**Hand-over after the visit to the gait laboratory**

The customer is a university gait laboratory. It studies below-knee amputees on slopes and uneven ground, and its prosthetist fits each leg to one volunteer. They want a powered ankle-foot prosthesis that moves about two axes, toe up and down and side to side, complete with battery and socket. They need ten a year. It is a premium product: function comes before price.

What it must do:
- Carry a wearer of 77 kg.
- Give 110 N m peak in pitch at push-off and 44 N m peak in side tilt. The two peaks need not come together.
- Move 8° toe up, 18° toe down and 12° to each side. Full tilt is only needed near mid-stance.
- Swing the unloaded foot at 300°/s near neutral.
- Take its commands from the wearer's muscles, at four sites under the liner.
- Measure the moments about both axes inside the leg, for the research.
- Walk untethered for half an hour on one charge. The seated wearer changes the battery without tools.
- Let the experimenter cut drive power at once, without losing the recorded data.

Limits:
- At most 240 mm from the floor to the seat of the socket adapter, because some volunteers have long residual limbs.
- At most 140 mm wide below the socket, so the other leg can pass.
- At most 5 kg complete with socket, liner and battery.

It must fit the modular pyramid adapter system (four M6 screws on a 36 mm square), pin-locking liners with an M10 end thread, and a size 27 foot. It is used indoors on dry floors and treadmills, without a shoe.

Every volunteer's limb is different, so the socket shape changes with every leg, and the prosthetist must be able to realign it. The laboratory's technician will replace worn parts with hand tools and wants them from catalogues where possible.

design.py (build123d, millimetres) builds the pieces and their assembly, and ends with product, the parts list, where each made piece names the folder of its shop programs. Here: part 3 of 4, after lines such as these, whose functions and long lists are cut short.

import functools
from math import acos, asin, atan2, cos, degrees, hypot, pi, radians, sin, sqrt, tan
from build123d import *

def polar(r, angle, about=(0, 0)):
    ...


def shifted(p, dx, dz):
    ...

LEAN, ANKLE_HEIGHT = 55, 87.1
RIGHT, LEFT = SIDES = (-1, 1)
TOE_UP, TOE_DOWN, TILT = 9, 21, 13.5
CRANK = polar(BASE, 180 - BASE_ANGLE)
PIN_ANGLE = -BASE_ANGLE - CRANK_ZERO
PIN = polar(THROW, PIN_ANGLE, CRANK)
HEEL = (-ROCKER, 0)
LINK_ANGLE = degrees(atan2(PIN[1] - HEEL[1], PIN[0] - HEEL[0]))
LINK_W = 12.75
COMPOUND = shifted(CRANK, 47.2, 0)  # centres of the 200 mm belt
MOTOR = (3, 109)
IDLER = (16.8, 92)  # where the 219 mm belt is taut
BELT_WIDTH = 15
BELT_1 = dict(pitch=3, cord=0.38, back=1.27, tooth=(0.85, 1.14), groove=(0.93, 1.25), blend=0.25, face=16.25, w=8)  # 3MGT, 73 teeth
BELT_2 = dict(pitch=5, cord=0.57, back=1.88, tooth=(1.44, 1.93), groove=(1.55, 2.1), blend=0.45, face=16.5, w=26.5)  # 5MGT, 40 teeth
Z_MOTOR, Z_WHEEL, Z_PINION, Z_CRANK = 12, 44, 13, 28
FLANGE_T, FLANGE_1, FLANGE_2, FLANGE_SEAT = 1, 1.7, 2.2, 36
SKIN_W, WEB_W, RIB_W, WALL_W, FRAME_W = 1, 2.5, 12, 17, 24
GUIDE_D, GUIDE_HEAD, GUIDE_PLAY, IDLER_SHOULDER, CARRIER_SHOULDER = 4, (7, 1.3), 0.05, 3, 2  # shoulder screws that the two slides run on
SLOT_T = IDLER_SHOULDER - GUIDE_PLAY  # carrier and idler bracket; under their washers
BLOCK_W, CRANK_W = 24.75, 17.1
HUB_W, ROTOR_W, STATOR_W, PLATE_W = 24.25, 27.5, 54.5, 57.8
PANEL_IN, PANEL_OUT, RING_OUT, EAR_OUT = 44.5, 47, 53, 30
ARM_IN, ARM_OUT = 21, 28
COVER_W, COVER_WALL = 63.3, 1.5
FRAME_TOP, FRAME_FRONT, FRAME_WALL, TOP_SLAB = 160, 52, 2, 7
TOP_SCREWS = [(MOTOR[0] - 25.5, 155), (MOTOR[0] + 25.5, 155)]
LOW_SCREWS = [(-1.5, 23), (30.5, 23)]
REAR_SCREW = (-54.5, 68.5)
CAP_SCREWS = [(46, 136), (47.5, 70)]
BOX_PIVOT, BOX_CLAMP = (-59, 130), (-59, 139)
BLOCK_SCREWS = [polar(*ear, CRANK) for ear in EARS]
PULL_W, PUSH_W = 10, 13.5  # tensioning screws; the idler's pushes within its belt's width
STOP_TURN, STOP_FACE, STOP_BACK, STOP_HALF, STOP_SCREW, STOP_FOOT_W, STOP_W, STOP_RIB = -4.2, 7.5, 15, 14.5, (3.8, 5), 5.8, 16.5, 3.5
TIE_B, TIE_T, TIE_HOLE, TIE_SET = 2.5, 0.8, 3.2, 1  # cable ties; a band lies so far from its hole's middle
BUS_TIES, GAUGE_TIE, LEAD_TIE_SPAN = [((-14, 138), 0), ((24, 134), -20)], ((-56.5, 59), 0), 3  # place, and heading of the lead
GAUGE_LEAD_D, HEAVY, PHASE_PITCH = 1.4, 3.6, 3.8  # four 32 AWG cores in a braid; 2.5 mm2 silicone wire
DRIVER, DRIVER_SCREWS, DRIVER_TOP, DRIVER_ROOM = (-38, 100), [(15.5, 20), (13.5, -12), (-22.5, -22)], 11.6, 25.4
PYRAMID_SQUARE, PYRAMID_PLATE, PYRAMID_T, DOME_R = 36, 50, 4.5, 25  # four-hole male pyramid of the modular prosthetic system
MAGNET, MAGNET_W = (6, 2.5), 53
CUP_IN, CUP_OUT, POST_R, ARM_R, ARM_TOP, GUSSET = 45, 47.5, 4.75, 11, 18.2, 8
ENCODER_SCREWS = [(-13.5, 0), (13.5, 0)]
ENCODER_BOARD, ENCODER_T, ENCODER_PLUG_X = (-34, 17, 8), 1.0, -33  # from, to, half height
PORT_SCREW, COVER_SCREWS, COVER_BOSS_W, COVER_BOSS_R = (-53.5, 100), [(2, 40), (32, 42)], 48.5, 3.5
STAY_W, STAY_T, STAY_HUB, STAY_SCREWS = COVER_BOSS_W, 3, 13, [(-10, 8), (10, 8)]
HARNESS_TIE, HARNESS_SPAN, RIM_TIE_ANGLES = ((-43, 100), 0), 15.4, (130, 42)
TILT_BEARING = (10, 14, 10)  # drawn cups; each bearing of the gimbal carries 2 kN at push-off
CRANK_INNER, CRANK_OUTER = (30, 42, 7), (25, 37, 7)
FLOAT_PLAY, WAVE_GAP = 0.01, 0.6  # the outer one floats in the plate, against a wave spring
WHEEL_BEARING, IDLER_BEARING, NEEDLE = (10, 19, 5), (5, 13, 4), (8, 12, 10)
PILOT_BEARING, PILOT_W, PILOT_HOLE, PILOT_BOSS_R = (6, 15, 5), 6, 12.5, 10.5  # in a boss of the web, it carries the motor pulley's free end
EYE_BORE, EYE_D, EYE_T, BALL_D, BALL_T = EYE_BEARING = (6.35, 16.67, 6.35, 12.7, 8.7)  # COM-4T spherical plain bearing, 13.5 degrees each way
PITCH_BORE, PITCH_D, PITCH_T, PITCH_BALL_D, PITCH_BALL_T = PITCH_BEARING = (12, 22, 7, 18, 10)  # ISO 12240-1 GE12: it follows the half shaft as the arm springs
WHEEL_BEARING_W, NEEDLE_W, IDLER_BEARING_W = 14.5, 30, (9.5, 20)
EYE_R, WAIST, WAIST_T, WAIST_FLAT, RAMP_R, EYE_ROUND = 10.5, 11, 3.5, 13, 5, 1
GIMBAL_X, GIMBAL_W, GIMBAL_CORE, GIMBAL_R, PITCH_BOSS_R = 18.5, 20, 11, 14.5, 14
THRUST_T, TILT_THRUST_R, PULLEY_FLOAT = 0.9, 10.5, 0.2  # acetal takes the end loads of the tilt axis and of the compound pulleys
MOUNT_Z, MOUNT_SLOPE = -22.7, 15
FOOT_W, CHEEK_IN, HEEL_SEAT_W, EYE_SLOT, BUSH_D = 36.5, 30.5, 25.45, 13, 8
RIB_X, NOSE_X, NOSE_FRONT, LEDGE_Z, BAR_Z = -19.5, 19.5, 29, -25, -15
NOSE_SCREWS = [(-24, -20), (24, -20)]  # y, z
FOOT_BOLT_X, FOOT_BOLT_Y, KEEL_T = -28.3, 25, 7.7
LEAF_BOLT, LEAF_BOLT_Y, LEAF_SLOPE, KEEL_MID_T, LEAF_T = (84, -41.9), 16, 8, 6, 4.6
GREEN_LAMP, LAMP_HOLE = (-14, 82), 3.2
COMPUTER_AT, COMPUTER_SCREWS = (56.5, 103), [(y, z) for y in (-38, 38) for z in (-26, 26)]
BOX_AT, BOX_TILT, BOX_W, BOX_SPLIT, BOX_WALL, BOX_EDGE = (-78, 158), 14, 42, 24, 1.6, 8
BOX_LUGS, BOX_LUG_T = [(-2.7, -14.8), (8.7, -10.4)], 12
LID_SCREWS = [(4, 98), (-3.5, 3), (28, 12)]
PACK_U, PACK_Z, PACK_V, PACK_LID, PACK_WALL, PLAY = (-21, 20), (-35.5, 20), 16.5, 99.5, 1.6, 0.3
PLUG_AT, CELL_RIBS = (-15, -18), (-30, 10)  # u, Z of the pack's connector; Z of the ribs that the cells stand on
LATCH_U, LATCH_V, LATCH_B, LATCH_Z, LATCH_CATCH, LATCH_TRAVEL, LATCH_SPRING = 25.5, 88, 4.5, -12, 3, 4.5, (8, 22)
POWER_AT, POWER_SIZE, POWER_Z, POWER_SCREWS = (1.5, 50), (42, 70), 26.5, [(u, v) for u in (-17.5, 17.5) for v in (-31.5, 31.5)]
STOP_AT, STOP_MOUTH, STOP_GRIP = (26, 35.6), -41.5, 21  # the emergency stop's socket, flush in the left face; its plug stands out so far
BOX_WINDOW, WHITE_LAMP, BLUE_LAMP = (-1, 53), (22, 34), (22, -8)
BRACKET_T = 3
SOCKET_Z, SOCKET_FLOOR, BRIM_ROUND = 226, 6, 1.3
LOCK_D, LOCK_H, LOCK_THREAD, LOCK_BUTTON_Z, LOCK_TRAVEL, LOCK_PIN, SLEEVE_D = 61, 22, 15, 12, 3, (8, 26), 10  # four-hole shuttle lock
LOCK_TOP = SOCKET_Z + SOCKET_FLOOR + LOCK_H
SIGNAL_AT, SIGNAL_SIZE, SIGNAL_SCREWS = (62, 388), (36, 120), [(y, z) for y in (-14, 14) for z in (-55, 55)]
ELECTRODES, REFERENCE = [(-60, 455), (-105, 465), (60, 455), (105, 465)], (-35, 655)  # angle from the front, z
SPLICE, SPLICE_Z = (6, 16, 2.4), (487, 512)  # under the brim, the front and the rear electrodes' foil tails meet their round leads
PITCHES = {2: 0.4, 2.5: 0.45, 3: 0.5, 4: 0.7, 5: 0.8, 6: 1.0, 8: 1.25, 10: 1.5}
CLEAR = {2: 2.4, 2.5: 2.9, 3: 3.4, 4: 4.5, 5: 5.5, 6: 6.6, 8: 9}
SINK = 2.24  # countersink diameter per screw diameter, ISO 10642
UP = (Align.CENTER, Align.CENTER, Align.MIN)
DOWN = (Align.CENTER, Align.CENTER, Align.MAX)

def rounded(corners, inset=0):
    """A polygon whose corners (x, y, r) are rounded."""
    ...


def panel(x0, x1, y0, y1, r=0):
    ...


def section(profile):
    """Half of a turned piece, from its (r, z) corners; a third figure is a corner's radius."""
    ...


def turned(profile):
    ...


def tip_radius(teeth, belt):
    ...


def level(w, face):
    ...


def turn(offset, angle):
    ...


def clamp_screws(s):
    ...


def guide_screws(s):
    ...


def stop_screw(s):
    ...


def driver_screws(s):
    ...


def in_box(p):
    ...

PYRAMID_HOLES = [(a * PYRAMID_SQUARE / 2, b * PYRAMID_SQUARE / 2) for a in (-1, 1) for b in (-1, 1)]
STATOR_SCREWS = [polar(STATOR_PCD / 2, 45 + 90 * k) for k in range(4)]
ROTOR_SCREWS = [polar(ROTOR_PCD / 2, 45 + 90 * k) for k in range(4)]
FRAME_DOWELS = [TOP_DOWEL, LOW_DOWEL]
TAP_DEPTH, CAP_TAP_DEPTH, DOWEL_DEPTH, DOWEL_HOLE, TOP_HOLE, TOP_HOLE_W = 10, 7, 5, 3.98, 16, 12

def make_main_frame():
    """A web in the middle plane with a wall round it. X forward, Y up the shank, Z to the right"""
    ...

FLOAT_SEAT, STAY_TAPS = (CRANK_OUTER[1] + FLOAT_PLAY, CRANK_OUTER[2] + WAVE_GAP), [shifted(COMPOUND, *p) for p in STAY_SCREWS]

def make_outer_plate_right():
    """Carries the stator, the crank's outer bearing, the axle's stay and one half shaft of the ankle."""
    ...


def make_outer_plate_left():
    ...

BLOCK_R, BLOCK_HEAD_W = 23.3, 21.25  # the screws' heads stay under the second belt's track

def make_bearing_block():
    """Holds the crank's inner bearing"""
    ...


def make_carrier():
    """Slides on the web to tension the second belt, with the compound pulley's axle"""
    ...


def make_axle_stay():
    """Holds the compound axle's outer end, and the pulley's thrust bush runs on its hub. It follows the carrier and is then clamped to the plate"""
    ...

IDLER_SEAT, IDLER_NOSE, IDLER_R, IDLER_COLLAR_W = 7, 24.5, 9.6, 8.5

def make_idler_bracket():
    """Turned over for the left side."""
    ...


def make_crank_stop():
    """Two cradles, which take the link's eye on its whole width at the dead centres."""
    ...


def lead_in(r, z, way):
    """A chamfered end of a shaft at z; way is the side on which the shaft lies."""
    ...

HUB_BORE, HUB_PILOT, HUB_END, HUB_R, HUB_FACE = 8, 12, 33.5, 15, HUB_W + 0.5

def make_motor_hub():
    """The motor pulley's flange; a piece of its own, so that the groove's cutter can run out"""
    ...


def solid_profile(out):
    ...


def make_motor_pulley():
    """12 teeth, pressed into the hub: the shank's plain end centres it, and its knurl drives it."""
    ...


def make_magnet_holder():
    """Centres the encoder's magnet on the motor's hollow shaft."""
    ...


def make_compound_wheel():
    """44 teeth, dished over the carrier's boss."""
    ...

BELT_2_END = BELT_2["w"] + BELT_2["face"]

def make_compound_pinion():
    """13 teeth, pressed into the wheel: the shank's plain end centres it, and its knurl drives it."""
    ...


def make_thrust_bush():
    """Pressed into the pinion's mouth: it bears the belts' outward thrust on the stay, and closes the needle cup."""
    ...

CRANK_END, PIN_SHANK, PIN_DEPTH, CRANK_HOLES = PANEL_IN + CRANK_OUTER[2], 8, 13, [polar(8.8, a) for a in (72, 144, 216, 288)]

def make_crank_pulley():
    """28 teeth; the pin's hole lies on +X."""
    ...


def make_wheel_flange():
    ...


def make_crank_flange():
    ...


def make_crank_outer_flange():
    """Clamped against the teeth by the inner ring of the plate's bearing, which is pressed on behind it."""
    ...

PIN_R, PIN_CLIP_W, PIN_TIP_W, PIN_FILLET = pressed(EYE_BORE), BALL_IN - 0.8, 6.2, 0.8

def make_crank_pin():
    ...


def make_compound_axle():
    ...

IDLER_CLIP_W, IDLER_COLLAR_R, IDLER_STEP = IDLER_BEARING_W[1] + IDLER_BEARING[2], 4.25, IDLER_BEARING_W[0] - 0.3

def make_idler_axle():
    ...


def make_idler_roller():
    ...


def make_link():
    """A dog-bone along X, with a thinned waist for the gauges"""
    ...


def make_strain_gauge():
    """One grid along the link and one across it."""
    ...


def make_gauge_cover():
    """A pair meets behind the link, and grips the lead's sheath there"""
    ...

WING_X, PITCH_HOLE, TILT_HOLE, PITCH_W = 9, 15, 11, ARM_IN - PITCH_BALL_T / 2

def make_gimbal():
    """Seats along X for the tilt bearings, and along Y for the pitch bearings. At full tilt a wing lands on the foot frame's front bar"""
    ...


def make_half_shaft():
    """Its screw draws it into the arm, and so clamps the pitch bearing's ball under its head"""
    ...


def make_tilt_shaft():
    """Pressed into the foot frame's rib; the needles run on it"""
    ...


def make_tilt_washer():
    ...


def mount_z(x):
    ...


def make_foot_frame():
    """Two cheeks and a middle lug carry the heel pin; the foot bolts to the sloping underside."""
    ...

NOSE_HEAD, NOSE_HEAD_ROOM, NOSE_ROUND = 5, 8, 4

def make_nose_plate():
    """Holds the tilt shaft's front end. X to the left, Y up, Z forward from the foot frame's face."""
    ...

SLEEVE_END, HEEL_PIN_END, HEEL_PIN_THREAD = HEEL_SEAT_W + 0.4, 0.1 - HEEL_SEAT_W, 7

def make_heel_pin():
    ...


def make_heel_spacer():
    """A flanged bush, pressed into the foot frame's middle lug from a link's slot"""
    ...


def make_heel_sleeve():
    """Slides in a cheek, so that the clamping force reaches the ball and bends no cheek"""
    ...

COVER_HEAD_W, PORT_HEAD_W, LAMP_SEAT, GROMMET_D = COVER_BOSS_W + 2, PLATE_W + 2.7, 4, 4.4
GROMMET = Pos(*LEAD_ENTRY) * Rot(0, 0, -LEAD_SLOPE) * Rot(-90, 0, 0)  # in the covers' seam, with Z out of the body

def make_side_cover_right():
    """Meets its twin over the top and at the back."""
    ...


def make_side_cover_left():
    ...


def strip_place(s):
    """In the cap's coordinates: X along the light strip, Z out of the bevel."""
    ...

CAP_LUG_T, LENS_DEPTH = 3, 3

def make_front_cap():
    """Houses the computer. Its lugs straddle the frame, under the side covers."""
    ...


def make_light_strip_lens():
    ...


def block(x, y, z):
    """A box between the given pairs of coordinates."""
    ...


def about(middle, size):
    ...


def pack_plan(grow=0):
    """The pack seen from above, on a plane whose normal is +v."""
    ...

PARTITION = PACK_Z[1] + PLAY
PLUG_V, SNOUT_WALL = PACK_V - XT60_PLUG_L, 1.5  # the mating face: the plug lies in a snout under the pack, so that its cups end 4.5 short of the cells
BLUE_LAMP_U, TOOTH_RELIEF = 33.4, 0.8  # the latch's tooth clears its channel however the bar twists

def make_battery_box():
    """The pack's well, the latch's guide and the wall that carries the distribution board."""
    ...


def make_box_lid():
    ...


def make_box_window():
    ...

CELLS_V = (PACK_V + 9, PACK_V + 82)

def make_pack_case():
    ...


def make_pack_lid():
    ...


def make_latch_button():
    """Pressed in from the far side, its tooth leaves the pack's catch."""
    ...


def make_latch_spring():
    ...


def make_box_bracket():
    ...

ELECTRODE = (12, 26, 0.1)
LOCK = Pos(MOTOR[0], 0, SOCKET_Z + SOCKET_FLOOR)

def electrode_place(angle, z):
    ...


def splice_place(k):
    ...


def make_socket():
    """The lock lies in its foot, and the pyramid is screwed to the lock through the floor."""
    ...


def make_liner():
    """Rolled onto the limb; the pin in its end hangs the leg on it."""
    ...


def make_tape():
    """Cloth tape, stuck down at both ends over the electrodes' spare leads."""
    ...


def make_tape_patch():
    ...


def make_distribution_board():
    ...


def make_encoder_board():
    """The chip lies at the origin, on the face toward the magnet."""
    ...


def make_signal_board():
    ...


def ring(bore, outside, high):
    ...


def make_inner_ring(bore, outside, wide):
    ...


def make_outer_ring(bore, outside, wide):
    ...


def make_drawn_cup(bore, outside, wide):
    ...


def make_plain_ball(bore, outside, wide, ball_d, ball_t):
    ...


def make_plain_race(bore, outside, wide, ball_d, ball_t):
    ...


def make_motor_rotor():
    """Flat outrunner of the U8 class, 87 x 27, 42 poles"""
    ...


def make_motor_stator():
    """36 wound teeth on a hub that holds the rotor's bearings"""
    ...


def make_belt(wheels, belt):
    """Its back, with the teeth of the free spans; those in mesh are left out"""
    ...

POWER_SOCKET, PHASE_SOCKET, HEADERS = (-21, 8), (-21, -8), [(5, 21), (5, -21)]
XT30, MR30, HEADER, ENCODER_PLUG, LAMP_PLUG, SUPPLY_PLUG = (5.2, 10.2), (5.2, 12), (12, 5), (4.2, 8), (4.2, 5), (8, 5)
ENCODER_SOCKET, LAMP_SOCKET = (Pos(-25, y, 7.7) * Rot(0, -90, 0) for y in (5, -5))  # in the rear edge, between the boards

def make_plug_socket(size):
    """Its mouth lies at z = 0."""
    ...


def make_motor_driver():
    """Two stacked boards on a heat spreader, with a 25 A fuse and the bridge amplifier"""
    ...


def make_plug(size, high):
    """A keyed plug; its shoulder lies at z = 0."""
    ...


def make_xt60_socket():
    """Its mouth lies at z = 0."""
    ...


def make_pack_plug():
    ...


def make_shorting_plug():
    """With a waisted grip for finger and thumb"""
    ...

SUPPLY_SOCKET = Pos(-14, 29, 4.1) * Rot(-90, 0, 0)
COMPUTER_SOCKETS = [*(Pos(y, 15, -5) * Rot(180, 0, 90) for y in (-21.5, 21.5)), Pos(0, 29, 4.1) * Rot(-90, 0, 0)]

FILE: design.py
def make_computer():
    """Single-board computer, 83 x 58 x 20, with its fan; X across the body, Y up, Z forward"""
    with BuildPart() as computer:
        with BuildSketch():
            RectangleRounded(83, 58, 3)
            with Locations(*COMPUTER_SCREWS):
                Circle(2.6 / 2, mode=Mode.SUBTRACT)
        extrude(amount=1.6)
        add([block((-20, 20), (-14, 22), (1.6, 16)), block((-18, -2), (-29, -15), (1.6, 14)), block((3, 18), (-29, -15), (1.6, 14)),
             block((-32, -24), (-12, 18), (1.6, 7)), block((24, 32), (-12, 18), (1.6, 7))])
        add([*(place * make_plug_socket(HEADER) for place in COMPUTER_SOCKETS), SUPPLY_SOCKET * make_plug_socket(SUPPLY_PLUG)])
        with Locations((0, 4, 16)):
            Cylinder(16, 5, align=DOWN, mode=Mode.SUBTRACT)
        with Locations((0, 4, 11)):
            Cylinder(7, 4, align=UP)
    return computer.part


def make_cells():
    with BuildPart() as cells:
        extrude(Pos(0, CELLS_V[0], 0) * pack_plan(-PACK_WALL - 0.2), CELLS_V[1] - CELLS_V[0])
    return cells.part


PYRAMID_NECK, PYRAMID_TOP, PYRAMID_FACE, DOME_SUNK = 14, 22.5, 6.3, 15


def make_pyramid():
    """Four-hole male pyramid, from its underside."""
    with BuildPart() as pyramid:
        with Locations((0, 0, PYRAMID_T - DOME_SUNK)):
            Sphere(DOME_R)
        add(block((-30, 30), (-30, 30), (1, 11.5)), mode=Mode.INTERSECT)
        extrude(panel(*about(0, PYRAMID_PLATE), *about(0, PYRAMID_PLATE), 6.8), PYRAMID_T)
        extrude(level(11, panel(*about(0, 2 * PYRAMID_FACE), *about(0, 2 * PYRAMID_FACE))), PYRAMID_NECK - 11)
        extrude(level(PYRAMID_NECK, panel(*about(0, 2 * PYRAMID_FACE), *about(0, 2 * PYRAMID_FACE))), PYRAMID_TOP - PYRAMID_NECK, taper=-15)
        revolve(section([(9.5, PYRAMID_TOP), (13, PYRAMID_NECK), (15, PYRAMID_TOP)]), Axis.Z, mode=Mode.SUBTRACT)  # its corners are turned off
        with Locations(*[(*p, PYRAMID_T) for p in PYRAMID_HOLES]):
            CounterSinkHole(CLEAR[6] / 2, SINK * 6 / 2, 10, 90)
    return pyramid.part


ADAPTER_L, SET_SCREW_Z, SET_SCREW_L = SOCKET_Z - FRAME_TOP, 18.3, 12


def set_screw_places():
    """In the adapter: each origin is a screw's tip on a face of a pyramid, Z out along the screw."""
    reach = PYRAMID_FACE + (SET_SCREW_Z - PYRAMID_NECK) * tan(radians(15))
    return [end * Rot(0, 0, 90 * k) * Pos(reach, 0, SET_SCREW_Z) * Rot(0, 105, 0) for end in (Location(), Pos(0, 0, ADAPTER_L) * Rot(180, 0, 0)) for k in range(4)]


def make_double_adapter():
    """A pyramid receiver at each end of a 30 mm neck; z from the lower pyramid's underside."""
    half = [(17, 8), (19.5, 9.5), (20.5, 15, 8), (19, 22, 6), (15, 27, 3), (15, 30), (14.4, 30.6), (15, 31.2)]
    with BuildPart() as adapter:
        revolve(section([(13, 8), *half, *((r, ADAPTER_L - z, *blend) for r, z, *blend in half[::-1]), (13, ADAPTER_L - 8)]), Axis.Z)
        with Locations((0, 0, PYRAMID_T - DOME_SUNK), (0, 0, ADAPTER_L - PYRAMID_T + DOME_SUNK)):
            Sphere(DOME_R, mode=Mode.SUBTRACT)
        with PolarLocations(27.5, 4, 45):  # flutes leave a lobe round each set screw
            Cylinder(10, ADAPTER_L, align=UP, mode=Mode.SUBTRACT)
        with Locations(*set_screw_places()):
            Cylinder(8 / 2, 20, align=UP, mode=Mode.SUBTRACT)
    return adapter.part


LOCK_STEM = (18, 46)  # the release button's, from the lock's axis


def make_shuttle_lock():
    """From its underside; its pawl and spring stay undrawn"""
    with BuildPart() as lock:
        revolve(section([(LOCK_PIN[0] / 2 + 0.05, 0), *lead_in(LOCK_D / 2, 0, 1), (LOCK_D / 2, LOCK_H), (LOCK_PIN[0] / 2 + 3, LOCK_H), (LOCK_PIN[0] / 2 + 0.05, LOCK_H - 3)]), Axis.Z)
        with Locations(*PYRAMID_HOLES):
            Cylinder(6 / 2, LOCK_THREAD, align=UP, mode=Mode.SUBTRACT)
        with Locations((0, LOCK_STEM[0] - LOCK_TRAVEL, LOCK_BUTTON_Z)):
            Cylinder(3.03, LOCK_D, rotation=(-90, 0, 0), align=UP, mode=Mode.SUBTRACT)
    return lock.part


def make_lock_button():
    start, head = LOCK_STEM
    return turned(solid_profile([*lead_in(3, start, 1), (3, head), (6, head), (6, head + 3.5, 1.5)]))


def make_liner_pin():
    """Notched for the lock's pawl; z = 0 is the liner's end."""
    r, length = LOCK_PIN[0] / 2, LOCK_PIN[1]
    notches = [p for z in range(6 - length, -4, 3) for p in ((r, z), (r - 1, z), (r, z + 2.5))]
    return turned(solid_profile([(1.5, -length), (r, 4 - length), *notches, (r, 0), (5, 0), (5, 8)]))


def make_cable_tie(span, high):
    """Drawn tight round span by high; the lead runs along X, and the head lies toward +Z."""
    with BuildPart() as tie:
        with BuildSketch(Plane.YZ):
            RectangleRounded(span + 2 * TIE_T, high + 2 * TIE_T, TIE_T + 0.3)
            RectangleRounded(span, high, 0.3, mode=Mode.SUBTRACT)
        extrude(amount=TIE_B / 2, both=True)
        with Locations((0, span / 2, high / 2 + 0.1)):
            Box(3.6, 3.4, 2.4, align=UP)
    return tie.part


def along_leaf(run, below=0):
    """A point of the flat where keel and heel leaf are bolted together."""
    return shifted(LEAF_BOLT, *turn((run, -below), -LEAF_SLOPE))


def along_mount(x, below=0):
    return shifted((x, mount_z(x)), *turn((0, -below), -MOUNT_SLOPE))


MOUNT_BOLTS = [Pos(FOOT_BOLT_X, k * FOOT_BOLT_Y, mount_z(FOOT_BOLT_X)) * Rot(0, 180 + MOUNT_SLOPE, 0) * Pos(0, 0, KEEL_T) for k in (-1, 1)]
LEAF_BOLTS = [Pos(LEAF_BOLT[0], k * LEAF_BOLT_Y, LEAF_BOLT[1]) * Rot(0, LEAF_SLOPE, 0) for k in (-1, 1)]


def mirrored(half):
    return rounded(half + [(x, -y, r) for x, y, r in half[::-1]])


def keel_underside():
    return [(191, -38.5, 0), (160, -48.5, 120), (*along_leaf(32, KEEL_MID_T), 150), (*along_leaf(-28, KEEL_MID_T), 0), (*along_mount(10, KEEL_T), 100), (*along_mount(-52, KEEL_T), 0)]


def make_keel():
    """The long, split-toed blade of a low-profile carbon foot, size 27."""
    top = [(*along_mount(-52), 0), (*along_mount(40), 0), (*along_leaf(-28), 100), (*along_leaf(32), 150), (160, -45, 120), (190, -36, 0)]
    with BuildPart() as keel:
        extrude(Plane.XZ * rounded(top + keel_underside()), 40, both=True)
        extrude(mirrored([(-56, 29, 8), (-30, 33.5, 60), (40, 30, 200), (140, 35, 100), (188, 24, 20)]), 80, both=True, mode=Mode.INTERSECT)
        extrude(panel(105, 200, -1, 1, 0.9), 80, both=True, mode=Mode.SUBTRACT)
        for places, d in ((MOUNT_BOLTS, 8), (LEAF_BOLTS, 6)):
            with Locations(*places):
                Cylinder(CLEAR[d] / 2, 24, mode=Mode.SUBTRACT)
    return keel.part


def leaf_underside():
    return [(*along_leaf(26, KEEL_MID_T + LEAF_T), 0), (*along_leaf(-40, KEEL_MID_T + LEAF_T), 200), (-4, -43.5, 120), (-48, -50, 70), (-74, -45.5, 0)]


def make_heel_leaf():
    top = [(-73, -40, 0), (-48, -44.5, 70), (-4, -37.8, 120), (*along_leaf(-40, KEEL_MID_T), 200), (*along_leaf(26, KEEL_MID_T), 0)]
    with BuildPart() as leaf:
        extrude(Plane.XZ * rounded(top + leaf_underside()), 40, both=True)
        extrude(mirrored([(-73, 25, 20), (20, 28, 200), (112, 31, 6)]), 80, both=True, mode=Mode.INTERSECT)
        with Locations(*[p * Pos(0, 0, -KEEL_MID_T - LEAF_T) * Rot(180, 0, 0) for p in LEAF_BOLTS]):
            CounterSinkHole(CLEAR[6] / 2, SINK * 6 / 2, 10, 90)
    return leaf.part


def make_heel_pad():
    """Rubber, bonded under the heel."""
    with BuildPart() as pad:
        extrude(Plane.XZ * rounded([(-74, -42, 0), (-74.5, -48.5, 0), (-48, -53.5, 70), (-26, -51, 0), (-26, -44, 0)]), 40, both=True)
        extrude(Plane.XZ * rounded([(-80, -20, 0), (110, -20, 0), *leaf_underside(), (-80, -44.5, 0)]), 40, both=True, mode=Mode.SUBTRACT)
        extrude(mirrored([(-72, 24, 20), (0, 26, 2)]), 80, both=True, mode=Mode.INTERSECT)
    return pad.part


TREAD, TREAD_RUNS = (7, 50, 2), ([-27, -11, 11], [10, 26])  # cross ribs under the heel leaf: from its bolts; from its arch


def tread_places():
    _, (x1, z1, _), (x0, z0, _), *_ = leaf_underside()
    slope = degrees(atan2(z0 - z1, x1 - x0))
    flats = ((along_leaf(0, KEEL_MID_T + LEAF_T), LEAF_SLOPE), (polar(8, -slope, (x0, z0)), slope))
    return [Pos(x, 0, z) * Rot(0, angle, 0) * Pos(run, 0, 0) for ((x, z), angle), runs in zip(flats, TREAD_RUNS) for run in runs]


def make_sole_tread():
    with BuildPart() as tread:
        Box(*TREAD, align=DOWN)
        chamfer(tread.edges().group_by(Axis.Z)[0], 1)
    return tread.part


def make_toe_pad():
    """Rubber, bonded under the forefoot."""
    with BuildPart() as pad:
        extrude(Plane.XZ * rounded([(112, -49, 0), (112, -55, 0), (158, -52, 120), (184, -43.5, 0), (184, -39, 0), (158, -47, 0)]), 40, both=True)
        extrude(Plane.XZ * rounded([(200, -20, 0), (191, -20, 0), *keel_underside()[:4], (50, -20, 0), (50, 0, 0), (200, 0, 0)]), 40, both=True, mode=Mode.SUBTRACT)
        extrude(mirrored([(112.5, 31, 3), (142, 33, 60), (182, 23, 16)]), 80, both=True, mode=Mode.INTERSECT)
    return pad.part


def make_slab(x, y, z):
    with BuildPart() as slab:
        Box(x, y, z, align=UP)
    return slab.part


def make_lead_splice():
    with BuildPart() as splice:
        Box(*SPLICE, align=UP)
        fillet(splice.edges().filter_by(Axis.Y).group_by(Axis.Z)[-1], 1.5)
    return splice.part


def make_electrode():
    with BuildPart() as pad:
        extrude(panel(*about(0, ELECTRODE[0]), *about(0, ELECTRODE[1]), 3), -ELECTRODE[2])
    return pad.part


# ================================================================ standard parts
def shank(d, length):
    return [(0, -length), (0.39 * d, -length), (d / 2, 0.12 * d - length), (d / 2, 0)]


def with_key(profile, top, across, deep):
    with BuildPart() as screw:
        revolve(section(profile), Axis.Z)
        with BuildSketch(Plane.XY.offset(top)):
            RegularPolygon(across / 2, 6, major_radius=False)
        extrude(amount=-deep, mode=Mode.SUBTRACT)
    return screw.part


def make_cap_screw(d, length):
    r, key = {2: (1.9, 1.5), 2.5: (2.25, 2), 3: (2.75, 2.5), 4: (3.5, 3)}[d]
    return with_key([*shank(d, length), (r, 0), (r, 0.9 * d), (0.9 * r, d), (0, d)], d, key, 0.55 * d)


def make_button_screw(d, length):
    r, high, key = {3: (2.85, 1.65, 2), 4: (3.8, 2.2, 2.5)}[d]
    return with_key([*shank(d, length), (r, 0), (r, 0.15 * high), (0.9 * r, 0.4 * high), (0.7 * r, 0.75 * high), (0.45 * r, high), (0, high)], high, key, 0.6 * high)


def make_sunk_screw(d, length):
    r = SINK * d / 2
    return with_key([*shank(d, length)[:3], (d / 2, d / 2 - r), (r, 0), (0, 0)], 0, {3: 2, 4: 2.5, 6: 4}[d], 0.44 * d)


def make_guide_screw(shoulder):
    """A shoulder screw with a low head; the shoulder stands on z = 0."""
    across, high = GUIDE_HEAD
    return with_key([*shank(3, 4), (GUIDE_D / 2, 0), (GUIDE_D / 2, shoulder), (across / 2, shoulder), (across / 2, shoulder + high), (0, shoulder + high)], shoulder + high, 2, 1.5)


def make_set_screw(d, length):
    return with_key([*shank(d, length), (0, 0)], 0, d / 2, 0.39 * length)


def make_tapping_screw():
    with BuildPart() as screw:
        revolve(section([(0, -6.5), (0.2, -6.5), (1.1, -4.74), (1.1, 0), (2.1, 0), (2.1, 1.06), (1.4, 1.83), (0, 1.83)]), Axis.Z)
        with Locations((0, 0, 1.83)):
            for angle in (0, 90):
                Box(2.2, 0.5, 1, rotation=(0, 0, angle), align=DOWN, mode=Mode.SUBTRACT)
    return screw.part


def make_hexagon(across, high, bore=0, bolt=None):
    with BuildPart() as part:
        with BuildSketch():
            RegularPolygon(across / 2, 6, major_radius=False)
            if bore:
                Circle(bore / 2, mode=Mode.SUBTRACT)
        extrude(amount=high)
        if bolt:
            revolve(section([*shank(*bolt), (0, 0)]), Axis.Z)
    return part.part


def make_lock_nut():
    with BuildPart() as nut:
        add(make_hexagon(10, 5.2, bore=6))
        revolve(section([(3, 5.2), (4.7, 5.2), (4, 7), (3, 7)]), Axis.Z)
    return nut.part


def make_dowel(d, length):
    return turned([(0, 0), (0.4 * d, 0), (d / 2, 0.4), (d / 2, length - 0.4), (0.4 * d, length), (0, length)])


def make_e_clip(groove_d, outside, thick):
    with BuildPart() as clip:
        with BuildSketch():
            Circle(outside / 2)
            Circle(groove_d / 2, mode=Mode.SUBTRACT)
            add(rounded([(0, 0, 0), (outside, -0.55 * outside, 0), (outside, 0.55 * outside, 0)]), mode=Mode.SUBTRACT)
        extrude(amount=thick)
    return clip.part


def make_insert(d, length):
    return turned([(d / 2, -length), (d / 2 + 0.5, -length), (d / 2 + 0.5, 0), (d / 2, 0)])


def make_grommet():
    """Its groove takes the covers' wall, which lies under z = 0."""
    low, r = -COVER_WALL - 0.1, GROMMET_D / 2
    return turned([(1, low - 1.5), (r + 1.3, low - 1.5), (r + 1.3, low), (r, low), (r, 0.1), (r + 1.3, 0.1), (r + 0.8, 1.1), (1, 1.1)])


def make_lamp():
    with BuildPart() as lamp:
        revolve(section([(0, 0), (1.9, 0), (1.9, 1), (1.5, 1), (1.5, 3.66), (1.3, 4.4), (0.75, 4.96), (0, 5.16)]), Axis.Z)
        with Locations((-1.25, 0, 0), (1.25, 0, 0)):
            Box(0.5, 0.5, 4, align=DOWN)
    return lamp.part


# ================================================================ places
POSE = Pos(0, 0, ANKLE_HEIGHT) * Rot(0, -LEAN, 0)
OVER = Rot(180, 0, 0)


def side(s, at=(0, 0), w=0, angle=0):
    """The place of a piece whose Z points outward on side s; angle is seen from the right."""
    return POSE * Pos(at[0], s * w, at[1]) * Rot(-s * 90, 0, 0) * Rot(0, 0, -s * angle)


def both(at=(0, 0), w=0, angle=0):
    return [side(s, at, w, angle) for s in SIDES]


def each(points, w):
    """Places on the right side, then on the left; points may depend on the side."""
    return [side(s, p, w) for s in SIDES for p in (points(s) if callable(points) else points)]


def clamps(lift):
    """On each side: two for the carrier, one for the idler, two for the axle's stay."""
    return [side(s, p, w + lift) for s in SIDES for points, w in ((clamp_screws(s), WEB_W + SLOT_T), (STAY_TAPS, STAY_W + STAY_T)) for p in points]


def forward(x, y, z):
    """The place of a piece whose Z points to the toe, with its X to the left."""
    return POSE * Plane((x, y, z), (0, 1, 0), (1, 0, 0)).location


def spot(x, y, z):
    return [round(v, 3) for v in (POSE * Pos(x, y, z)).position]


def way(x, y, z, length=1):
    return [round(v, 6) for v in (Rot(0, -LEAN, 0) * Pos(Vector(x, y, z).normalized() * length)).position]


MIDDLE, BOX = side(RIGHT), side(RIGHT, BOX_AT, 0, BOX_TILT)
LINKS = both(((PIN[0] + HEEL[0]) / 2, (PIN[1] + HEEL[1]) / 2), LINK_W, LINK_ANGLE)
FACES = [link * f * Pos(0, 0, WAIST_T / 2) for s, link in zip(SIDES, LINKS) for f in ((Location(), Rot(0, 180, 0)) if s == RIGHT else (Rot(0, 0, 180), OVER))]
ADAPTER = POSE * Pos(MOTOR[0], 0, FRAME_TOP)
PYRAMIDS = [ADAPTER, ADAPTER * Pos(0, 0, ADAPTER_L) * OVER]
STOP_SOCKET = BOX * Pos(*STOP_AT, STOP_MOUTH) * OVER
PACK_PLUG = BOX * Pos(PLUG_AT[0], PLUG_V, PLUG_AT[1]) * Rot(-90, 0, 0)
DRIVERS = both(DRIVER, WEB_W)
PLUG_W = DRIVER_TOP + 5
IDLER_PLACES = [side(s, IDLER, w) for s in SIDES for w in IDLER_BEARING_W]
LOCK_BUTTON = POSE * LOCK * Pos(0, 0, LOCK_BUTTON_Z) * Rot(-90, 0, 0)
LEAD_D, BUNDLE_W, RIM_TIE = 2, STATOR_W - 1, (CUP_OUT - 2.7, 9.4)  # rim tie: radius of its middle, span
EYES = [side(s, p, LINK_W) for s in SIDES for p in (PIN, HEEL)]

if __name__ == "__main__":
    def copies(places, piece):
        return [place * piece for place in places]

    assembly = Compound(children=[
        MIDDLE * make_main_frame(),  # Main frame-1
        side(RIGHT) * make_outer_plate_right(),  # Outer plate right-1
        side(LEFT) * make_outer_plate_left(),  # Outer plate left-1
        *copies(each(FRAME_DOWELS, FRAME_W - DOWEL_DEPTH), make_dowel(4, 10)),  # Plate dowel
        *copies(each([*TOP_SCREWS, *LOW_SCREWS, REAR_SCREW], EAR_OUT), make_cap_screw(4, 14)),  # Plate screw
        *copies(both(CRANK, WALL_W), make_bearing_block()),  # Bearing block
        *copies(each(BLOCK_SCREWS, BLOCK_HEAD_W), make_cap_screw(4, 10)),  # Block screw
        *copies(both(CRANK, WEB_W, STOP_TURN), make_crank_stop()),  # Crank stop
        *copies(each(lambda s: [stop_screw(s)], STOP_FOOT_W), make_sunk_screw(3, 8)),  # Stop screw
        *copies(both(MOTOR), make_motor_stator()),  # Motor stator
        *copies(both(MOTOR), make_motor_rotor()),  # Motor rotor
        *copies(each([shifted(MOTOR, *p) for p in STATOR_SCREWS], PLATE_W), make_sunk_screw(4, 8)),  # Stator screw
        *copies(both(MOTOR), make_motor_hub()),  # Motor hub
        *copies([p * OVER for p in each([shifted(MOTOR, *p) for p in ROTOR_SCREWS], HUB_FACE)], make_sunk_screw(3, 8)),  # Hub screw
        *copies(both(MOTOR), make_motor_pulley()),  # Motor pulley
        *copies(both(MOTOR, PILOT_W - PILOT_BEARING[2]), make_inner_ring(*PILOT_BEARING)),  # Pilot bearing inner
        *copies(both(MOTOR, PILOT_W - PILOT_BEARING[2]), make_outer_ring(*PILOT_BEARING)),  # Pilot bearing outer
        *copies(both(MOTOR), make_magnet_holder()),  # Magnet holder
        *copies(both(MOTOR, MAGNET_W), turned(solid_profile(lead_in(MAGNET[0] / 2, 0, 1) + lead_in(MAGNET[0] / 2, MAGNET[1], -1)))),  # Encoder magnet
        *copies([p * OVER for p in both(MOTOR, PLATE_W + ENCODER_T)], make_encoder_board()),  # Encoder board
        *copies(each([shifted(MOTOR, *p) for p in ENCODER_SCREWS], PLATE_W + ENCODER_T), make_cap_screw(2, 4)),  # Encoder screw
        *copies(both(IDLER, WEB_W), make_idler_bracket()),  # Idler bracket
        *copies(both(IDLER), make_idler_axle()),  # Idler axle
        *copies(both(IDLER), make_idler_roller()),  # Idler roller
        *copies(IDLER_PLACES, make_inner_ring(*IDLER_BEARING)),  # Idler bearing inner
        *copies(IDLER_PLACES, make_outer_ring(*IDLER_BEARING)),  # Idler bearing outer
        *copies(both(IDLER, IDLER_CLIP_W + 0.02), make_e_clip(4, 9, 0.7)),  # Idler clip
        *copies([forward(IDLER[0] + IDLER_NOSE + 12, s * PUSH_W, IDLER[1]) for s in SIDES], make_set_screw(3, 12)),  # Idler set screw
        *copies(both(COMPOUND, WEB_W), make_carrier()),  # Carrier
        *copies(each(lambda s: guide_screws(s)[:1], WEB_W), make_guide_screw(CARRIER_SHOULDER)),  # Carrier guide screw
        *copies(each(lambda s: guide_screws(s)[1:], WEB_W), make_guide_screw(IDLER_SHOULDER)),  # Idler guide screw
        *copies(clamps(0), ring(3.2, 7, 0.5)),  # Clamp washer
        *copies(clamps(0.5), make_cap_screw(3, 8)),  # Clamp screw
        *copies([forward(FRAME_FRONT, s * PULL_W, COMPOUND[1]) for s in SIDES], make_button_screw(4, 12)),  # Carrier pull screw
        *copies(both(COMPOUND), make_compound_axle()),  # Compound axle
        *copies(both(COMPOUND), make_compound_wheel()),  # Compound wheel
        *copies([p for s in SIDES for p in (side(s, COMPOUND, BELT_1["w"] - FLANGE_T), side(s, COMPOUND, HUB_W + FLANGE_T) * OVER)], make_wheel_flange()),  # Wheel flange
        *copies(both(COMPOUND), make_compound_pinion()),  # Compound pinion
        *copies(both(COMPOUND, WHEEL_BEARING_W), make_inner_ring(*WHEEL_BEARING)),  # Wheel bearing inner
        *copies(both(COMPOUND, WHEEL_BEARING_W), make_outer_ring(*WHEEL_BEARING)),  # Wheel bearing outer
        *copies(both(COMPOUND, NEEDLE_W), make_drawn_cup(*NEEDLE)),  # Needle bearing
        *copies(both(COMPOUND, BELT_2_END), make_thrust_bush()),  # Thrust bush
        *copies([side(s, COMPOUND, STAY_W) * Rot(0, 0, 180 * (s == LEFT)) for s in SIDES], make_axle_stay()),  # Axle stay
        *copies(both(CRANK, 0, PIN_ANGLE), make_crank_pulley()),  # Crank pulley
        *copies(both(CRANK, BELT_2["w"] - FLANGE_T), make_crank_flange()),  # Crank flange
        *copies(both(CRANK), make_crank_outer_flange()),  # Crank outer flange
        *copies(both(CRANK, BLOCK_W - CRANK_INNER[2]), make_inner_ring(*CRANK_INNER)),  # Block bearing inner
        *copies(both(CRANK, BLOCK_W - CRANK_INNER[2]), make_outer_ring(*CRANK_INNER)),  # Block bearing outer
        *copies(both(CRANK, PANEL_IN), make_inner_ring(*CRANK_OUTER)),  # Plate bearing inner
        *copies(both(CRANK, PANEL_IN), make_outer_ring(*CRANK_OUTER)),  # Plate bearing outer
        *copies(both(CRANK, CRANK_END), ring(CRANK_OUTER[1] - 4, CRANK_OUTER[1] - 0.2, WAVE_GAP)),  # Wave spring
        *copies(both(PIN), make_crank_pin()),  # Crank pin
        *copies(both(PIN, PIN_CLIP_W + 0.03), make_e_clip(5, 11, 0.7)),  # Crank pin clip
        *copies([side(RIGHT, w=w) for w in (BELT_1["w"] + 0.6, -BELT_1["w"] - 0.6 - BELT_WIDTH)], make_belt([(*COMPOUND, tip_radius(Z_WHEEL, BELT_1)), (*IDLER, -IDLER_R), (*MOTOR, tip_radius(Z_MOTOR, BELT_1))], BELT_1)),  # First belt
        *copies([side(RIGHT, w=w) for w in (BELT_2["w"] + 0.75, -BELT_2["w"] - 0.75 - BELT_WIDTH)], make_belt([(*CRANK, tip_radius(Z_CRANK, BELT_2)), (*COMPOUND, tip_radius(Z_PINION, BELT_2))], BELT_2)),  # Second belt
        *copies(LINKS, make_link()),  # Link
        *copies(EYES, make_plain_race(*EYE_BEARING)),  # Eye race
        *copies(EYES, make_plain_ball(*EYE_BEARING)),  # Eye ball
        *copies(FACES, make_strain_gauge()),  # Strain gauge

        *copies(FACES, make_gauge_cover()),  # Gauge cover
        POSE * make_gimbal(),  # Gimbal-1
        *copies(both(w=PITCH_W), make_plain_race(*PITCH_BEARING)),  # Pitch bearing
        *copies(both(w=PITCH_W), make_plain_ball(*PITCH_BEARING)),  # Pitch ball
        *copies(both(), make_half_shaft()),  # Half shaft
        *copies(both(w=ARM_OUT), make_sunk_screw(6, 12)),  # Half shaft screw
        *copies([forward(x, 0, 0) for x in (-GIMBAL_X, GIMBAL_X - TILT_BEARING[2])], make_drawn_cup(*TILT_BEARING)),  # Tilt bearing
        *copies([forward(x, 0, 0) for x in (RIB_X, NOSE_X - THRUST_T)], make_tilt_washer()),  # Tilt washer
        forward(0, 0, 0) * make_tilt_shaft(),  # Tilt shaft-1
        POSE * make_foot_frame(),  # Foot frame-1
        forward(NOSE_X, 0, 0) * make_nose_plate(),  # Nose plate-1
        *copies([forward(NOSE_X + NOSE_HEAD, y, z) for y, z in NOSE_SCREWS], make_button_screw(4, 14)),  # Nose screw
        side(RIGHT, HEEL) * make_heel_pin(),  # Heel pin-1
        *copies(both(HEEL, LINK_W - EYE_SLOT / 2), make_heel_spacer()),  # Heel spacer
        *copies(both(HEEL), make_heel_sleeve()),  # Heel sleeve
        side(LEFT, HEEL, SLEEVE_END) * ring(4.3, 9, 0.8),  # Heel washer-1
        side(LEFT, HEEL, SLEEVE_END + 0.8) * make_button_screw(4, 6),  # Heel screw-1
        POSE * make_keel(),  # Carbon keel-1
        POSE * make_heel_leaf(),  # Carbon heel leaf-1
        POSE * make_heel_pad(),  # Heel pad-1
        POSE * make_toe_pad(),  # Toe pad-1
        *copies([POSE * p for p in tread_places()], make_sole_tread()),  # Sole tread
        *copies([POSE * p for p in MOUNT_BOLTS], ring(8.4, 16, 1.6)),  # Foot washer
        *copies([POSE * p * Pos(0, 0, 1.6) for p in MOUNT_BOLTS], make_hexagon(13, 5.3, bolt=(8, 20))),  # Foot bolt
        *copies([POSE * p * Pos(0, 0, -KEEL_MID_T - LEAF_T) * OVER for p in LEAF_BOLTS], make_sunk_screw(6, 20)),  # Leaf screw
        *copies([POSE * p for p in LEAF_BOLTS], ring(6.4, 18, 1.6)),  # Leaf washer
        *copies([POSE * p * Pos(0, 0, 1.6) for p in LEAF_BOLTS], make_lock_nut()),  # Leaf nut
        *copies(DRIVERS, make_motor_driver()),  # Motor driver
        *copies(each(driver_screws, WEB_W + DRIVER_TOP), make_cap_screw(2.5, 16)),  # Driver screw
        *copies([d * Pos(*POWER_SOCKET, PLUG_W) for d in DRIVERS], make_plug(XT30, 8)),  # Power plug
        *copies([d * Pos(*PHASE_SOCKET, PLUG_W) for d in DRIVERS], make_plug(MR30, 8)),  # Phase plug
        *copies([*(d * Pos(*p, PLUG_W) for d in DRIVERS for p in HEADERS), *(forward(COMPUTER_AT[0], 0, COMPUTER_AT[1]) * p for p in COMPUTER_SOCKETS)], make_plug(HEADER, 2.5)),  # Signal plug
        *copies([d * ENCODER_SOCKET for d in DRIVERS], make_plug(ENCODER_PLUG, 2.5)),  # Encoder plug
        *copies([d * LAMP_SOCKET for d in DRIVERS], make_plug(LAMP_PLUG, 2.5)),  # Lamp plug
        forward(COMPUTER_AT[0], 0, COMPUTER_AT[1]) * SUPPLY_SOCKET * make_plug(SUPPLY_PLUG, 2.5),  # Supply plug-1
        *copies([side(RIGHT, at, 0, heading) for at, heading in BUS_TIES], make_cable_tie(LEAD_TIE_SPAN, 2 * (SKIN_W + LEAD_D))),  # Bus tie
        side(RIGHT, GAUGE_TIE[0], 0, GAUGE_TIE[1]) * make_cable_tie(LEAD_TIE_SPAN, 2 * (RIB_W + GAUGE_LEAD_D)),  # Gauge tie-1
        *copies(both(HARNESS_TIE[0], (PLATE_W + STATOR_W - HEAVY) / 2, HARNESS_TIE[1]), make_cable_tie(HARNESS_SPAN, PLATE_W - STATOR_W + HEAVY)),  # Harness tie
        *copies([side(RIGHT, polar(RIM_TIE[0], a, MOTOR), (PLATE_W + STATOR_W) / 2, a - 90) for a in RIM_TIE_ANGLES], make_cable_tie(RIM_TIE[1], PLATE_W - STATOR_W)),  # Rim tie
        side(RIGHT) * make_side_cover_right(),  # Side cover right-1
        side(LEFT) * make_side_cover_left(),  # Side cover left-1
        *copies([p for s in SIDES for p in (*(side(s, q, COVER_HEAD_W) for q in COVER_SCREWS), side(s, PORT_SCREW, PORT_HEAD_W))], make_button_screw(3, 6)),  # Cover screw
        *copies(both(GREEN_LAMP, PLATE_W), make_lamp()),  # Green lamp
        MIDDLE * GROMMET * make_grommet(),  # Grommet-1
        MIDDLE * make_front_cap(),  # Front cap-1
        *copies(each(CAP_SCREWS, FRAME_W + CAP_LUG_T), make_button_screw(3, 8)),  # Cap screw
        *copies([MIDDLE * strip_place(s) for s in SIDES], make_light_strip_lens()),  # Light strip lens
        *copies([MIDDLE * strip_place(s) * Pos(0, 0, -LENS_DEPTH) * OVER for s in SIDES], make_slab(50, 5, 1.4)),  # Light strip
        forward(COMPUTER_AT[0], 0, COMPUTER_AT[1]) * make_computer(),  # Computer-1
        *copies([*(forward(COMPUTER_AT[0], y, COMPUTER_AT[1] + z) * OVER for y, z in COMPUTER_SCREWS), *(BOX * Pos(*shifted(POWER_AT, *p), POWER_Z + 1.6) for p in POWER_SCREWS), *(forward(SIGNAL_AT[0] + 1.6, y, SIGNAL_AT[1] + z) for y, z in SIGNAL_SCREWS)], make_tapping_screw()),  # Board screw
        *copies([side(RIGHT, w=FRAME_W), side(RIGHT, w=-FRAME_W - BRACKET_T)], make_box_bracket()),  # Box bracket
        *copies(each([BOX_PIVOT, BOX_CLAMP, *(in_box(p) for p in BOX_LUGS)], FRAME_W + BRACKET_T), make_button_screw(4, 10)),  # Bracket screw
        *copies(each([in_box(p) for p in BOX_LUGS], FRAME_W), make_insert(4, 6)),  # Box insert
        BOX * make_battery_box(),  # Battery box-1
        BOX * make_box_lid(),  # Box lid-1
        BOX * make_box_window(),  # Box window-1
        *copies([BOX * Pos(*p, BOX_SPLIT) * OVER for p in LID_SCREWS], make_insert(3, 4)),  # Lid insert
        *copies([BOX * Pos(*p, PARTITION) * OVER for p in LID_SCREWS], make_sunk_screw(3, 8)),  # Lid screw
        BOX * Pos(*WHITE_LAMP, BOX_W - LAMP_SEAT - 1) * make_lamp(),  # White lamp-1
        BOX * Pos(BLUE_LAMP_U - 1, *BLUE_LAMP) * Rot(0, 90, 0) * make_lamp(),  # Blue lamp-1
        BOX * Pos(*POWER_AT, POWER_Z) * make_distribution_board(),  # Distribution board-1
        STOP_SOCKET * make_xt60_socket(),  # Stop socket-1
        STOP_SOCKET * make_shorting_plug(),  # Shorting plug-1
        PACK_PLUG * make_xt60_socket(),  # Pack socket-1
        PACK_PLUG * make_pack_plug(),  # Pack plug-1
        BOX * make_pack_case(),  # Pack case-1
        BOX * make_pack_lid(),  # Pack lid-1
        BOX * make_cells(),  # Cells-1
        BOX * make_latch_button(),  # Latch button-1
        BOX * Pos(LATCH_U, LATCH_V, LATCH_SPRING[0]) * make_latch_spring(),  # Latch spring-1
        *copies(PYRAMIDS, make_pyramid()),  # Pyramid
        *copies([PYRAMIDS[0] * Pos(*q, PYRAMID_T) for q in PYRAMID_HOLES], make_sunk_screw(6, 12)),  # Pyramid screw
        *copies([PYRAMIDS[1] * Pos(*q, PYRAMID_T) for q in PYRAMID_HOLES], make_sunk_screw(6, 20)),  # Socket screw
        ADAPTER * make_double_adapter(),  # Double adapter-1
        *copies([ADAPTER * p * Pos(0, 0, SET_SCREW_L) for p in set_screw_places()], make_set_screw(8, SET_SCREW_L)),  # Alignment screw
        POSE * make_socket(),  # Socket-1
        *copies([POSE * LOCK * Pos(*q, -SOCKET_FLOOR) for q in PYRAMID_HOLES], ring(CLEAR[6], SLEEVE_D, SOCKET_FLOOR)),  # Socket sleeve
        POSE * LOCK * make_shuttle_lock(),  # Shuttle lock-1
        LOCK_BUTTON * make_lock_button(),  # Lock button-1
        POSE * LOCK * Pos(0, 0, LOCK_H) * make_liner_pin(),  # Liner pin-1
        POSE * make_liner(),  # Liner-1
        forward(SIGNAL_AT[0], 0, SIGNAL_AT[1]) * make_signal_board(),  # Signal board-1
        *copies([POSE * electrode_place(*p) for p in (*ELECTRODES, REFERENCE)], make_electrode()),  # Electrode
        *copies([POSE * splice_place(k) for k in range(len(ELECTRODES))], make_lead_splice()),  # Lead splice
        POSE * make_tape(),  # Tape-1
        POSE * make_tape_patch(),  # Tape patch-1
    ])

    # ============================================================ the product
    NAMES = {RIGHT: "right", LEFT: "left"}
    Y, X, Z = way(0, 1, 0), way(1, 0, 0), way(0, 0, 1)

    def of(s, name, count=1):
        """The copies of a piece that belong to side s."""
        return [f"{name}-{k + 1 + count * (s == LEFT)}" for k in range(count)]

    def one(s, name):
        return of(s, name)[0]

    def run(name, first, last):
        return [f"{name}-{k}" for k in range(first, last + 1)]

    def on(s, p, w):
        return spot(p[0], s * w, p[1])

    def made(name, material, finish, **more):
        return {name: {"folder": name.lower().replace(" ", "_"), "material": material, "finish": finish, **more}}

    def unit(name, bought, finish, material, grams, **more):
        return {name: {"bought": bought, "finish": finish, "material": material, "grams": grams, **more}}

    def thread(d, start, end, male=False):
        return {"male": male, "d": d, "pitch": PITCHES[d], "from": list(start), "to": list(end)}

    ALLOY, STEEL, BRIGHT, DARK, BLACK = "aluminium 7075-T6", "alloy steel 42CrMo4", "aluminium", "blackened steel", "#17181b plastic"
    LOCK_KIT, LOCK_GRAMS, LINER_GRAMS = "four-hole shuttle lock 61 x 22 with release button and ratchet pin, for wearers to 135 kg", {"body": 70, "button": 9, "pin": 13}, 480
    # The link overhangs the crank's inner bearing, so this one is the cageless pivot type, filled with balls; its C3 clearance takes up the press of both rings
    BLOCK_BEARING = "full-complement ball bearing 6806 MAX 2RS C3 30x42x7, static rating 5 kN"
    pieces = {}
    for name in ("Main frame", "Outer plate right", "Outer plate left", "Bearing block", "Carrier", "Idler bracket", "Idler roller", "Motor hub", "Compound wheel", "Compound pinion", "Wheel flange",
                 "Crank pulley", "Crank flange", "Crank outer flange", "Link", "Gimbal", "Foot frame", "Nose plate", "Axle stay", "Magnet holder"):
        pieces |= made(name, ALLOY, BRIGHT)
    for name in ("Crank pin", "Heel pin", "Heel spacer", "Heel sleeve", "Half shaft", "Idler axle"):
        pieces |= made(name, STEEL, DARK)
    for name in ("Compound axle", "Tilt shaft"):
        pieces |= made(name, "case-hardening steel 16MnCr5", DARK)
    for name in ("Thrust bush", "Tilt washer"):
        pieces |= made(name, "acetal (POM)", BLACK)
    for name in ("Crank stop", "Gauge cover", "Battery box", "Box lid", "Pack case", "Pack lid", "Latch button"):
        pieces |= made(name, "PA12", BLACK)
    for name in ("Distribution board", "Encoder board", "Signal board"):
        pieces |= made(name, "FR4", "#1c1e20 plastic" if name == "Signal board" else "green plastic")
    for entry in (
        made("Box bracket", "aluminium 6061-T6", "#1c1c1e paint"),
        made("Side cover right", "PA12", "#a6a6a8 paint"), made("Side cover left", "PA12", "#a6a6a8 paint"), made("Front cap", "PA12", "#3c4046 paint"),
        made("Light strip lens", "resin", "#5a86ff plastic"), made("Box window", "resin", "#a8dcff plastic"), made("Socket", "PA12", "#1d1c1b paint"),
        made("Latch spring", "stainless steel 304", "stainless steel"), made("Motor pulley", "stainless steel 303", "stainless steel"),
        unit("Motor stator", "brushless outrunner motor 87 x 27, 85 rpm/V, 0.088 N m/A, 24 V 25 A", "copper", "steel", 150, threads=[thread(4, (*p, STATOR_W), (*p, STATOR_W - 7)) for p in STATOR_SCREWS]),
        unit("Motor rotor", "brushless outrunner motor 87 x 27, 85 rpm/V, 0.088 N m/A, 24 V 25 A", "#202124 paint", "aluminium", 90, threads=[thread(3, (*p, ROTOR_W), (*p, ROTOR_W + 5.5)) for p in ROTOR_SCREWS]),
        unit("First belt", "high-torque timing belt GT3 219-3MGT-15, 73 teeth, glass cord", "black rubber", "rubber", 8), unit("Second belt", "high-torque timing belt GT3 200-5MGT-15, 40 teeth, glass cord", "black rubber", "rubber", 12),
        unit("Block bearing inner", BLOCK_BEARING, "steel", "bearing steel", 9), unit("Block bearing outer", BLOCK_BEARING, "steel", "bearing steel", 16.5),
        unit("Needle bearing", "drawn-cup needle bearing HK0810 8x12x10", "steel", "bearing steel", 3),
        *(unit(name, "spherical plain bearing GE12C, 12 x 22 x 10, PTFE-lined, 11.4 kN", "steel", "bearing steel", 8.5) for name in ("Pitch bearing", "Pitch ball")),
        unit("Tilt bearing", "drawn-cup needle bearing HK1010 10x14x10", "steel", "bearing steel", 4.1),
        unit("Eye race", "spherical plain bearing COM-4T, 6.35 x 16.67, PTFE-lined", "#9a8d80 paint", "bearing steel", 5), unit("Eye ball", "spherical plain bearing COM-4T, 6.35 x 16.67, PTFE-lined", "chrome", "bearing steel", 4),
        unit("Strain gauge", "foil strain gauge, 90 degree half bridge, 350 ohm", "#c8b400 plastic", "polyimide", 0.05),
        unit("Motor driver", "brushless servo driver 24 V (40 V at most), 25 A ceramic fuse, bridge input, USB and RS-485", "#1d4a2c plastic", "FR4", 42),
        unit("Power plug", "XT30 plug, 30 A", "#e8e4d8 plastic", "PA6", 1.5), unit("Phase plug", "MR30 three-pole plug, 30 A", "#e8e4d8 plastic", "PA6", 2),
        unit("Signal plug", "keyed 20-pole signal plug, 1 mm pitch", "white plastic", "PA6", 0.4),
        unit("Encoder plug", "keyed 6-pole signal plug, 1 mm pitch", "white plastic", "PA6", 0.2), unit("Lamp plug", "keyed 2-pole signal plug, 1 mm pitch", "white plastic", "PA6", 0.1),
        unit("Supply plug", "keyed 2-pole supply plug, 5 A", "white plastic", "PA6", 0.4),
        *(unit(name, f"cable tie 2.5 x {length}", BLACK, "PA6", 0.1) for name, length in (("Bus tie", 60), ("Gauge tie", 100), ("Rim tie", 80), ("Harness tie", 100))),
        *(unit(f"{name} guide screw", f"low-head shoulder screw 4 x {shoulder}, M3 x 4", "stainless steel", "stainless steel", 0.8, threads=[thread(3, (0, 0, 0), (0, 0, -4), male=True)])
          for name, shoulder in (("Carrier", CARRIER_SHOULDER), ("Idler", IDLER_SHOULDER))),
        unit("Wave spring", "gap-type wave spring for a 37 mm bearing bore, 0.25 thick, 2 free, 40 N at 0.6", "steel", "spring steel", 0.4),
        unit("Encoder magnet", "diametrically magnetised neodymium disc 6 x 2.5, N35H", "nickel", "neodymium", 0.5),
        unit("Computer", "single-board computer 83 x 58 x 20, 5 V 4 A, with fan and wireless", "#1b3f66 plastic", "FR4", 60),
        unit("Light strip", "blue LED strip 50 x 5, 5 V 0.3 W", "white plastic", "FR4", 0.6),
        unit("Stop socket", "XT60 cable socket, 60 A", "#e0b400 plastic", "PA6", 4), unit("Shorting plug", "XT60 shorting plug with finger grip, for the emergency-stop loop, 60 A", "#b01818 plastic", "PA6", 6),
        unit("Pack socket", "XT60 cable socket, 60 A", "#e0b400 plastic", "PA6", 4), unit("Pack plug", "XT60 cable plug, 60 A", "#e0b400 plastic", "PA6", 4),
        unit("Cells", "lithium-polymer battery 6S 22.2 V 1600 mAh 120C, with 60 A protection and balancing board and thermistor", "#30343c plastic", "lithium polymer", 275),
        unit("Pyramid", "four-hole male pyramid adapter, titanium", "titanium", "titanium", 62),
        unit("Double adapter", "double pyramid receiver 50 mm, titanium", "titanium", "titanium", 85,
             threads=[thread(8, (p * Pos(0, 0, 4)).position, (p * Pos(0, 0, 12)).position) for p in set_screw_places()]),
        unit("Carbon keel", "low-profile carbon foot, size 27: keel", "#222224 plastic", "carbon fibre", 142), unit("Carbon heel leaf", "low-profile carbon foot, size 27: heel leaf", "#222224 plastic", "carbon fibre", 77),
        unit("Heel pad", "rubber heel pad of the carbon foot", "black rubber", "rubber", 9), unit("Toe pad", "rubber forefoot pad of the carbon foot", "black rubber", "rubber", 12),
        unit("Sole tread", "self-adhesive rubber tread strip 7 x 50 x 2", "black rubber", "rubber", 0.7),
        unit("Leaf washer", "large washer ISO 7093 M6, 6.4 x 18 x 1.6", "stainless steel", "stainless steel", 2.8),
        unit("Electrode", "flexible bipolar skin electrode 12 x 26 x 0.1, with a foil tail 5 x 400", "#c89a3c plastic", "polyimide", 0.05),
        unit("Lead splice", "two-pole foil-to-wire connector, sleeved, self-adhesive", "white plastic", "PA6", 0.3), unit("Tape", "cloth tape, 50 mm wide", "#3a3a3c plastic", "fabric", 2),
        unit("Tape patch", "cloth tape, 54 mm wide", "#3a3a3c plastic", "fabric", 0.7),
        unit("Shuttle lock", LOCK_KIT, "#202124 paint", "aluminium and acetal", LOCK_GRAMS["body"], threads=[thread(6, (*p, 0), (*p, LOCK_THREAD)) for p in PYRAMID_HOLES]),
        unit("Lock button", LOCK_KIT, "stainless steel", "stainless steel", LOCK_GRAMS["button"]),
        unit("Liner pin", LOCK_KIT, "stainless steel", "stainless steel", LOCK_GRAMS["pin"], threads=[thread(10, (0, 0, 0), (0, 0, 8), male=True)]),
        unit("Socket sleeve", "aluminium spacer 10 x 6.6 x 6", BRIGHT, "aluminium", 1),
        unit("Liner", "below-knee locking liner, 3 mm TPE gel with a fabric cover and an M10 end cap", "#ecebea rubber", "TPE", LINER_GRAMS,
             threads=[thread(10, (MOTOR[0], 0, LOCK_TOP), (MOTOR[0], 0, LOCK_TOP + 9))]),
        unit("Grommet", "cable grommet, 2 mm bore, for a 4.4 hole in a wall of 1.5", "#a6a6a8 rubber", "rubber", 0.1),
    ):
        pieces |= entry
    for name, size in {
        "Plate dowel": "ISO2338 4x10", "Plate screw": "ISO4762 M4x14", "Block screw": "ISO4762 M4x10", "Stop screw": "ISO10642 M3x8",
        "Stator screw": "ISO10642 M4x8", "Hub screw": "ISO10642 M3x8", "Encoder screw": "ISO4762 M2x4", "Idler clip": "DIN6799 4",
        "Idler set screw": "ISO4026 M3x12", "Clamp washer": "ISO7089 M3", "Clamp screw": "ISO4762 M3x8", "Carrier pull screw": "ISO7380 M4x12",
        "Crank pin clip": "DIN6799 5", "Half shaft screw": "ISO10642 M6x12", "Nose screw": "ISO7380 M4x14", "Heel washer": "ISO7089 M4", "Heel screw": "ISO7380 M4x6",
        "Foot washer": "ISO7089 M8", "Foot bolt": "ISO4017 M8x20", "Leaf screw": "ISO10642 M6x20", "Leaf nut": "ISO7040 M6", "Driver screw": "ISO4762 M2.5x16",
        "Cover screw": "ISO7380 M3x6", "Cap screw": "ISO7380 M3x8", "Board screw": "TAPPING 2.2x6.5", "Bracket screw": "ISO7380 M4x10", "Box insert": "INSERT M4x6",
        "Lid insert": "INSERT M3x4", "Lid screw": "ISO10642 M3x8", "Pyramid screw": "ISO10642 M6x12", "Alignment screw": "ISO4026 M8x12", "Socket screw": "ISO10642 M6x20",
    }.items():
        pieces[name] = {"bought": size}
    for name, colour in (("Green lamp", "#2fd84a"), ("White lamp", "#f4f6ff"), ("Blue lamp", "#4a66ff")):
        pieces[name] = {"bought": "LED 3", "finish": colour + " plastic"}
    for name, number, grams in (("Idler", 695, 2.4), ("Pilot", 696, 3.9), ("Wheel", 6800, 5.4), ("Plate", 6805, 21)):
        pieces |= {f"{name} bearing {part}": {"bought": f"BEARING {number}", "grams": round(grams * share, 1)} for part, share in (("inner", 1 / 3), ("outer", 2 / 3))}

    bodies = {
        "shank": ["Main frame-1"],
        "gimbal": ["Gimbal-1", *run("Pitch bearing", 1, 2), *run("Tilt bearing", 1, 2)],
        "foot": ["Foot frame-1", "Nose plate-1", "Tilt shaft-1", "Heel pin-1", "Heel washer-1", "Heel screw-1", "Carbon keel-1", "Carbon heel leaf-1", "Heel pad-1", "Toe pad-1", "Eye ball-2", "Eye ball-4", *run("Sole tread", 1, 5),
                 *(c for n in ("Heel spacer", "Heel sleeve", "Tilt washer", "Nose screw", "Foot washer", "Foot bolt", "Leaf screw", "Leaf washer", "Leaf nut") for c in run(n, 1, 2))],
        "latch": ["Latch button-1"],
        "lock button": ["Lock button-1"],
    }
    joints = [
        {"name": "pitch", "type": "hinge", "on": "shank", "moves": "gimbal", "at": spot(0, 0, 0), "axis": Y, "range": [-TOE_UP, TOE_DOWN]},
        {"name": "tilt", "type": "hinge", "on": "gimbal", "moves": "foot", "at": spot(0, 0, 0), "axis": X, "range": [-TILT, TILT]},
        {"name": "latch", "type": "slide", "on": "shank", "moves": "latch", "at": list((BOX * Pos(LATCH_U, LATCH_V, 0)).position), "axis": way(0, -1, 0), "range": [0, LATCH_TRAVEL]},
        {"name": "release", "type": "slide", "on": "shank", "moves": "lock button", "at": list(LOCK_BUTTON.position), "axis": way(0, -1, 0), "range": [0, LOCK_TRAVEL], "holds_by": ["Lock button-1", "Shuttle lock-1"]},
    ]
    joins, loops, couples = [], [], []
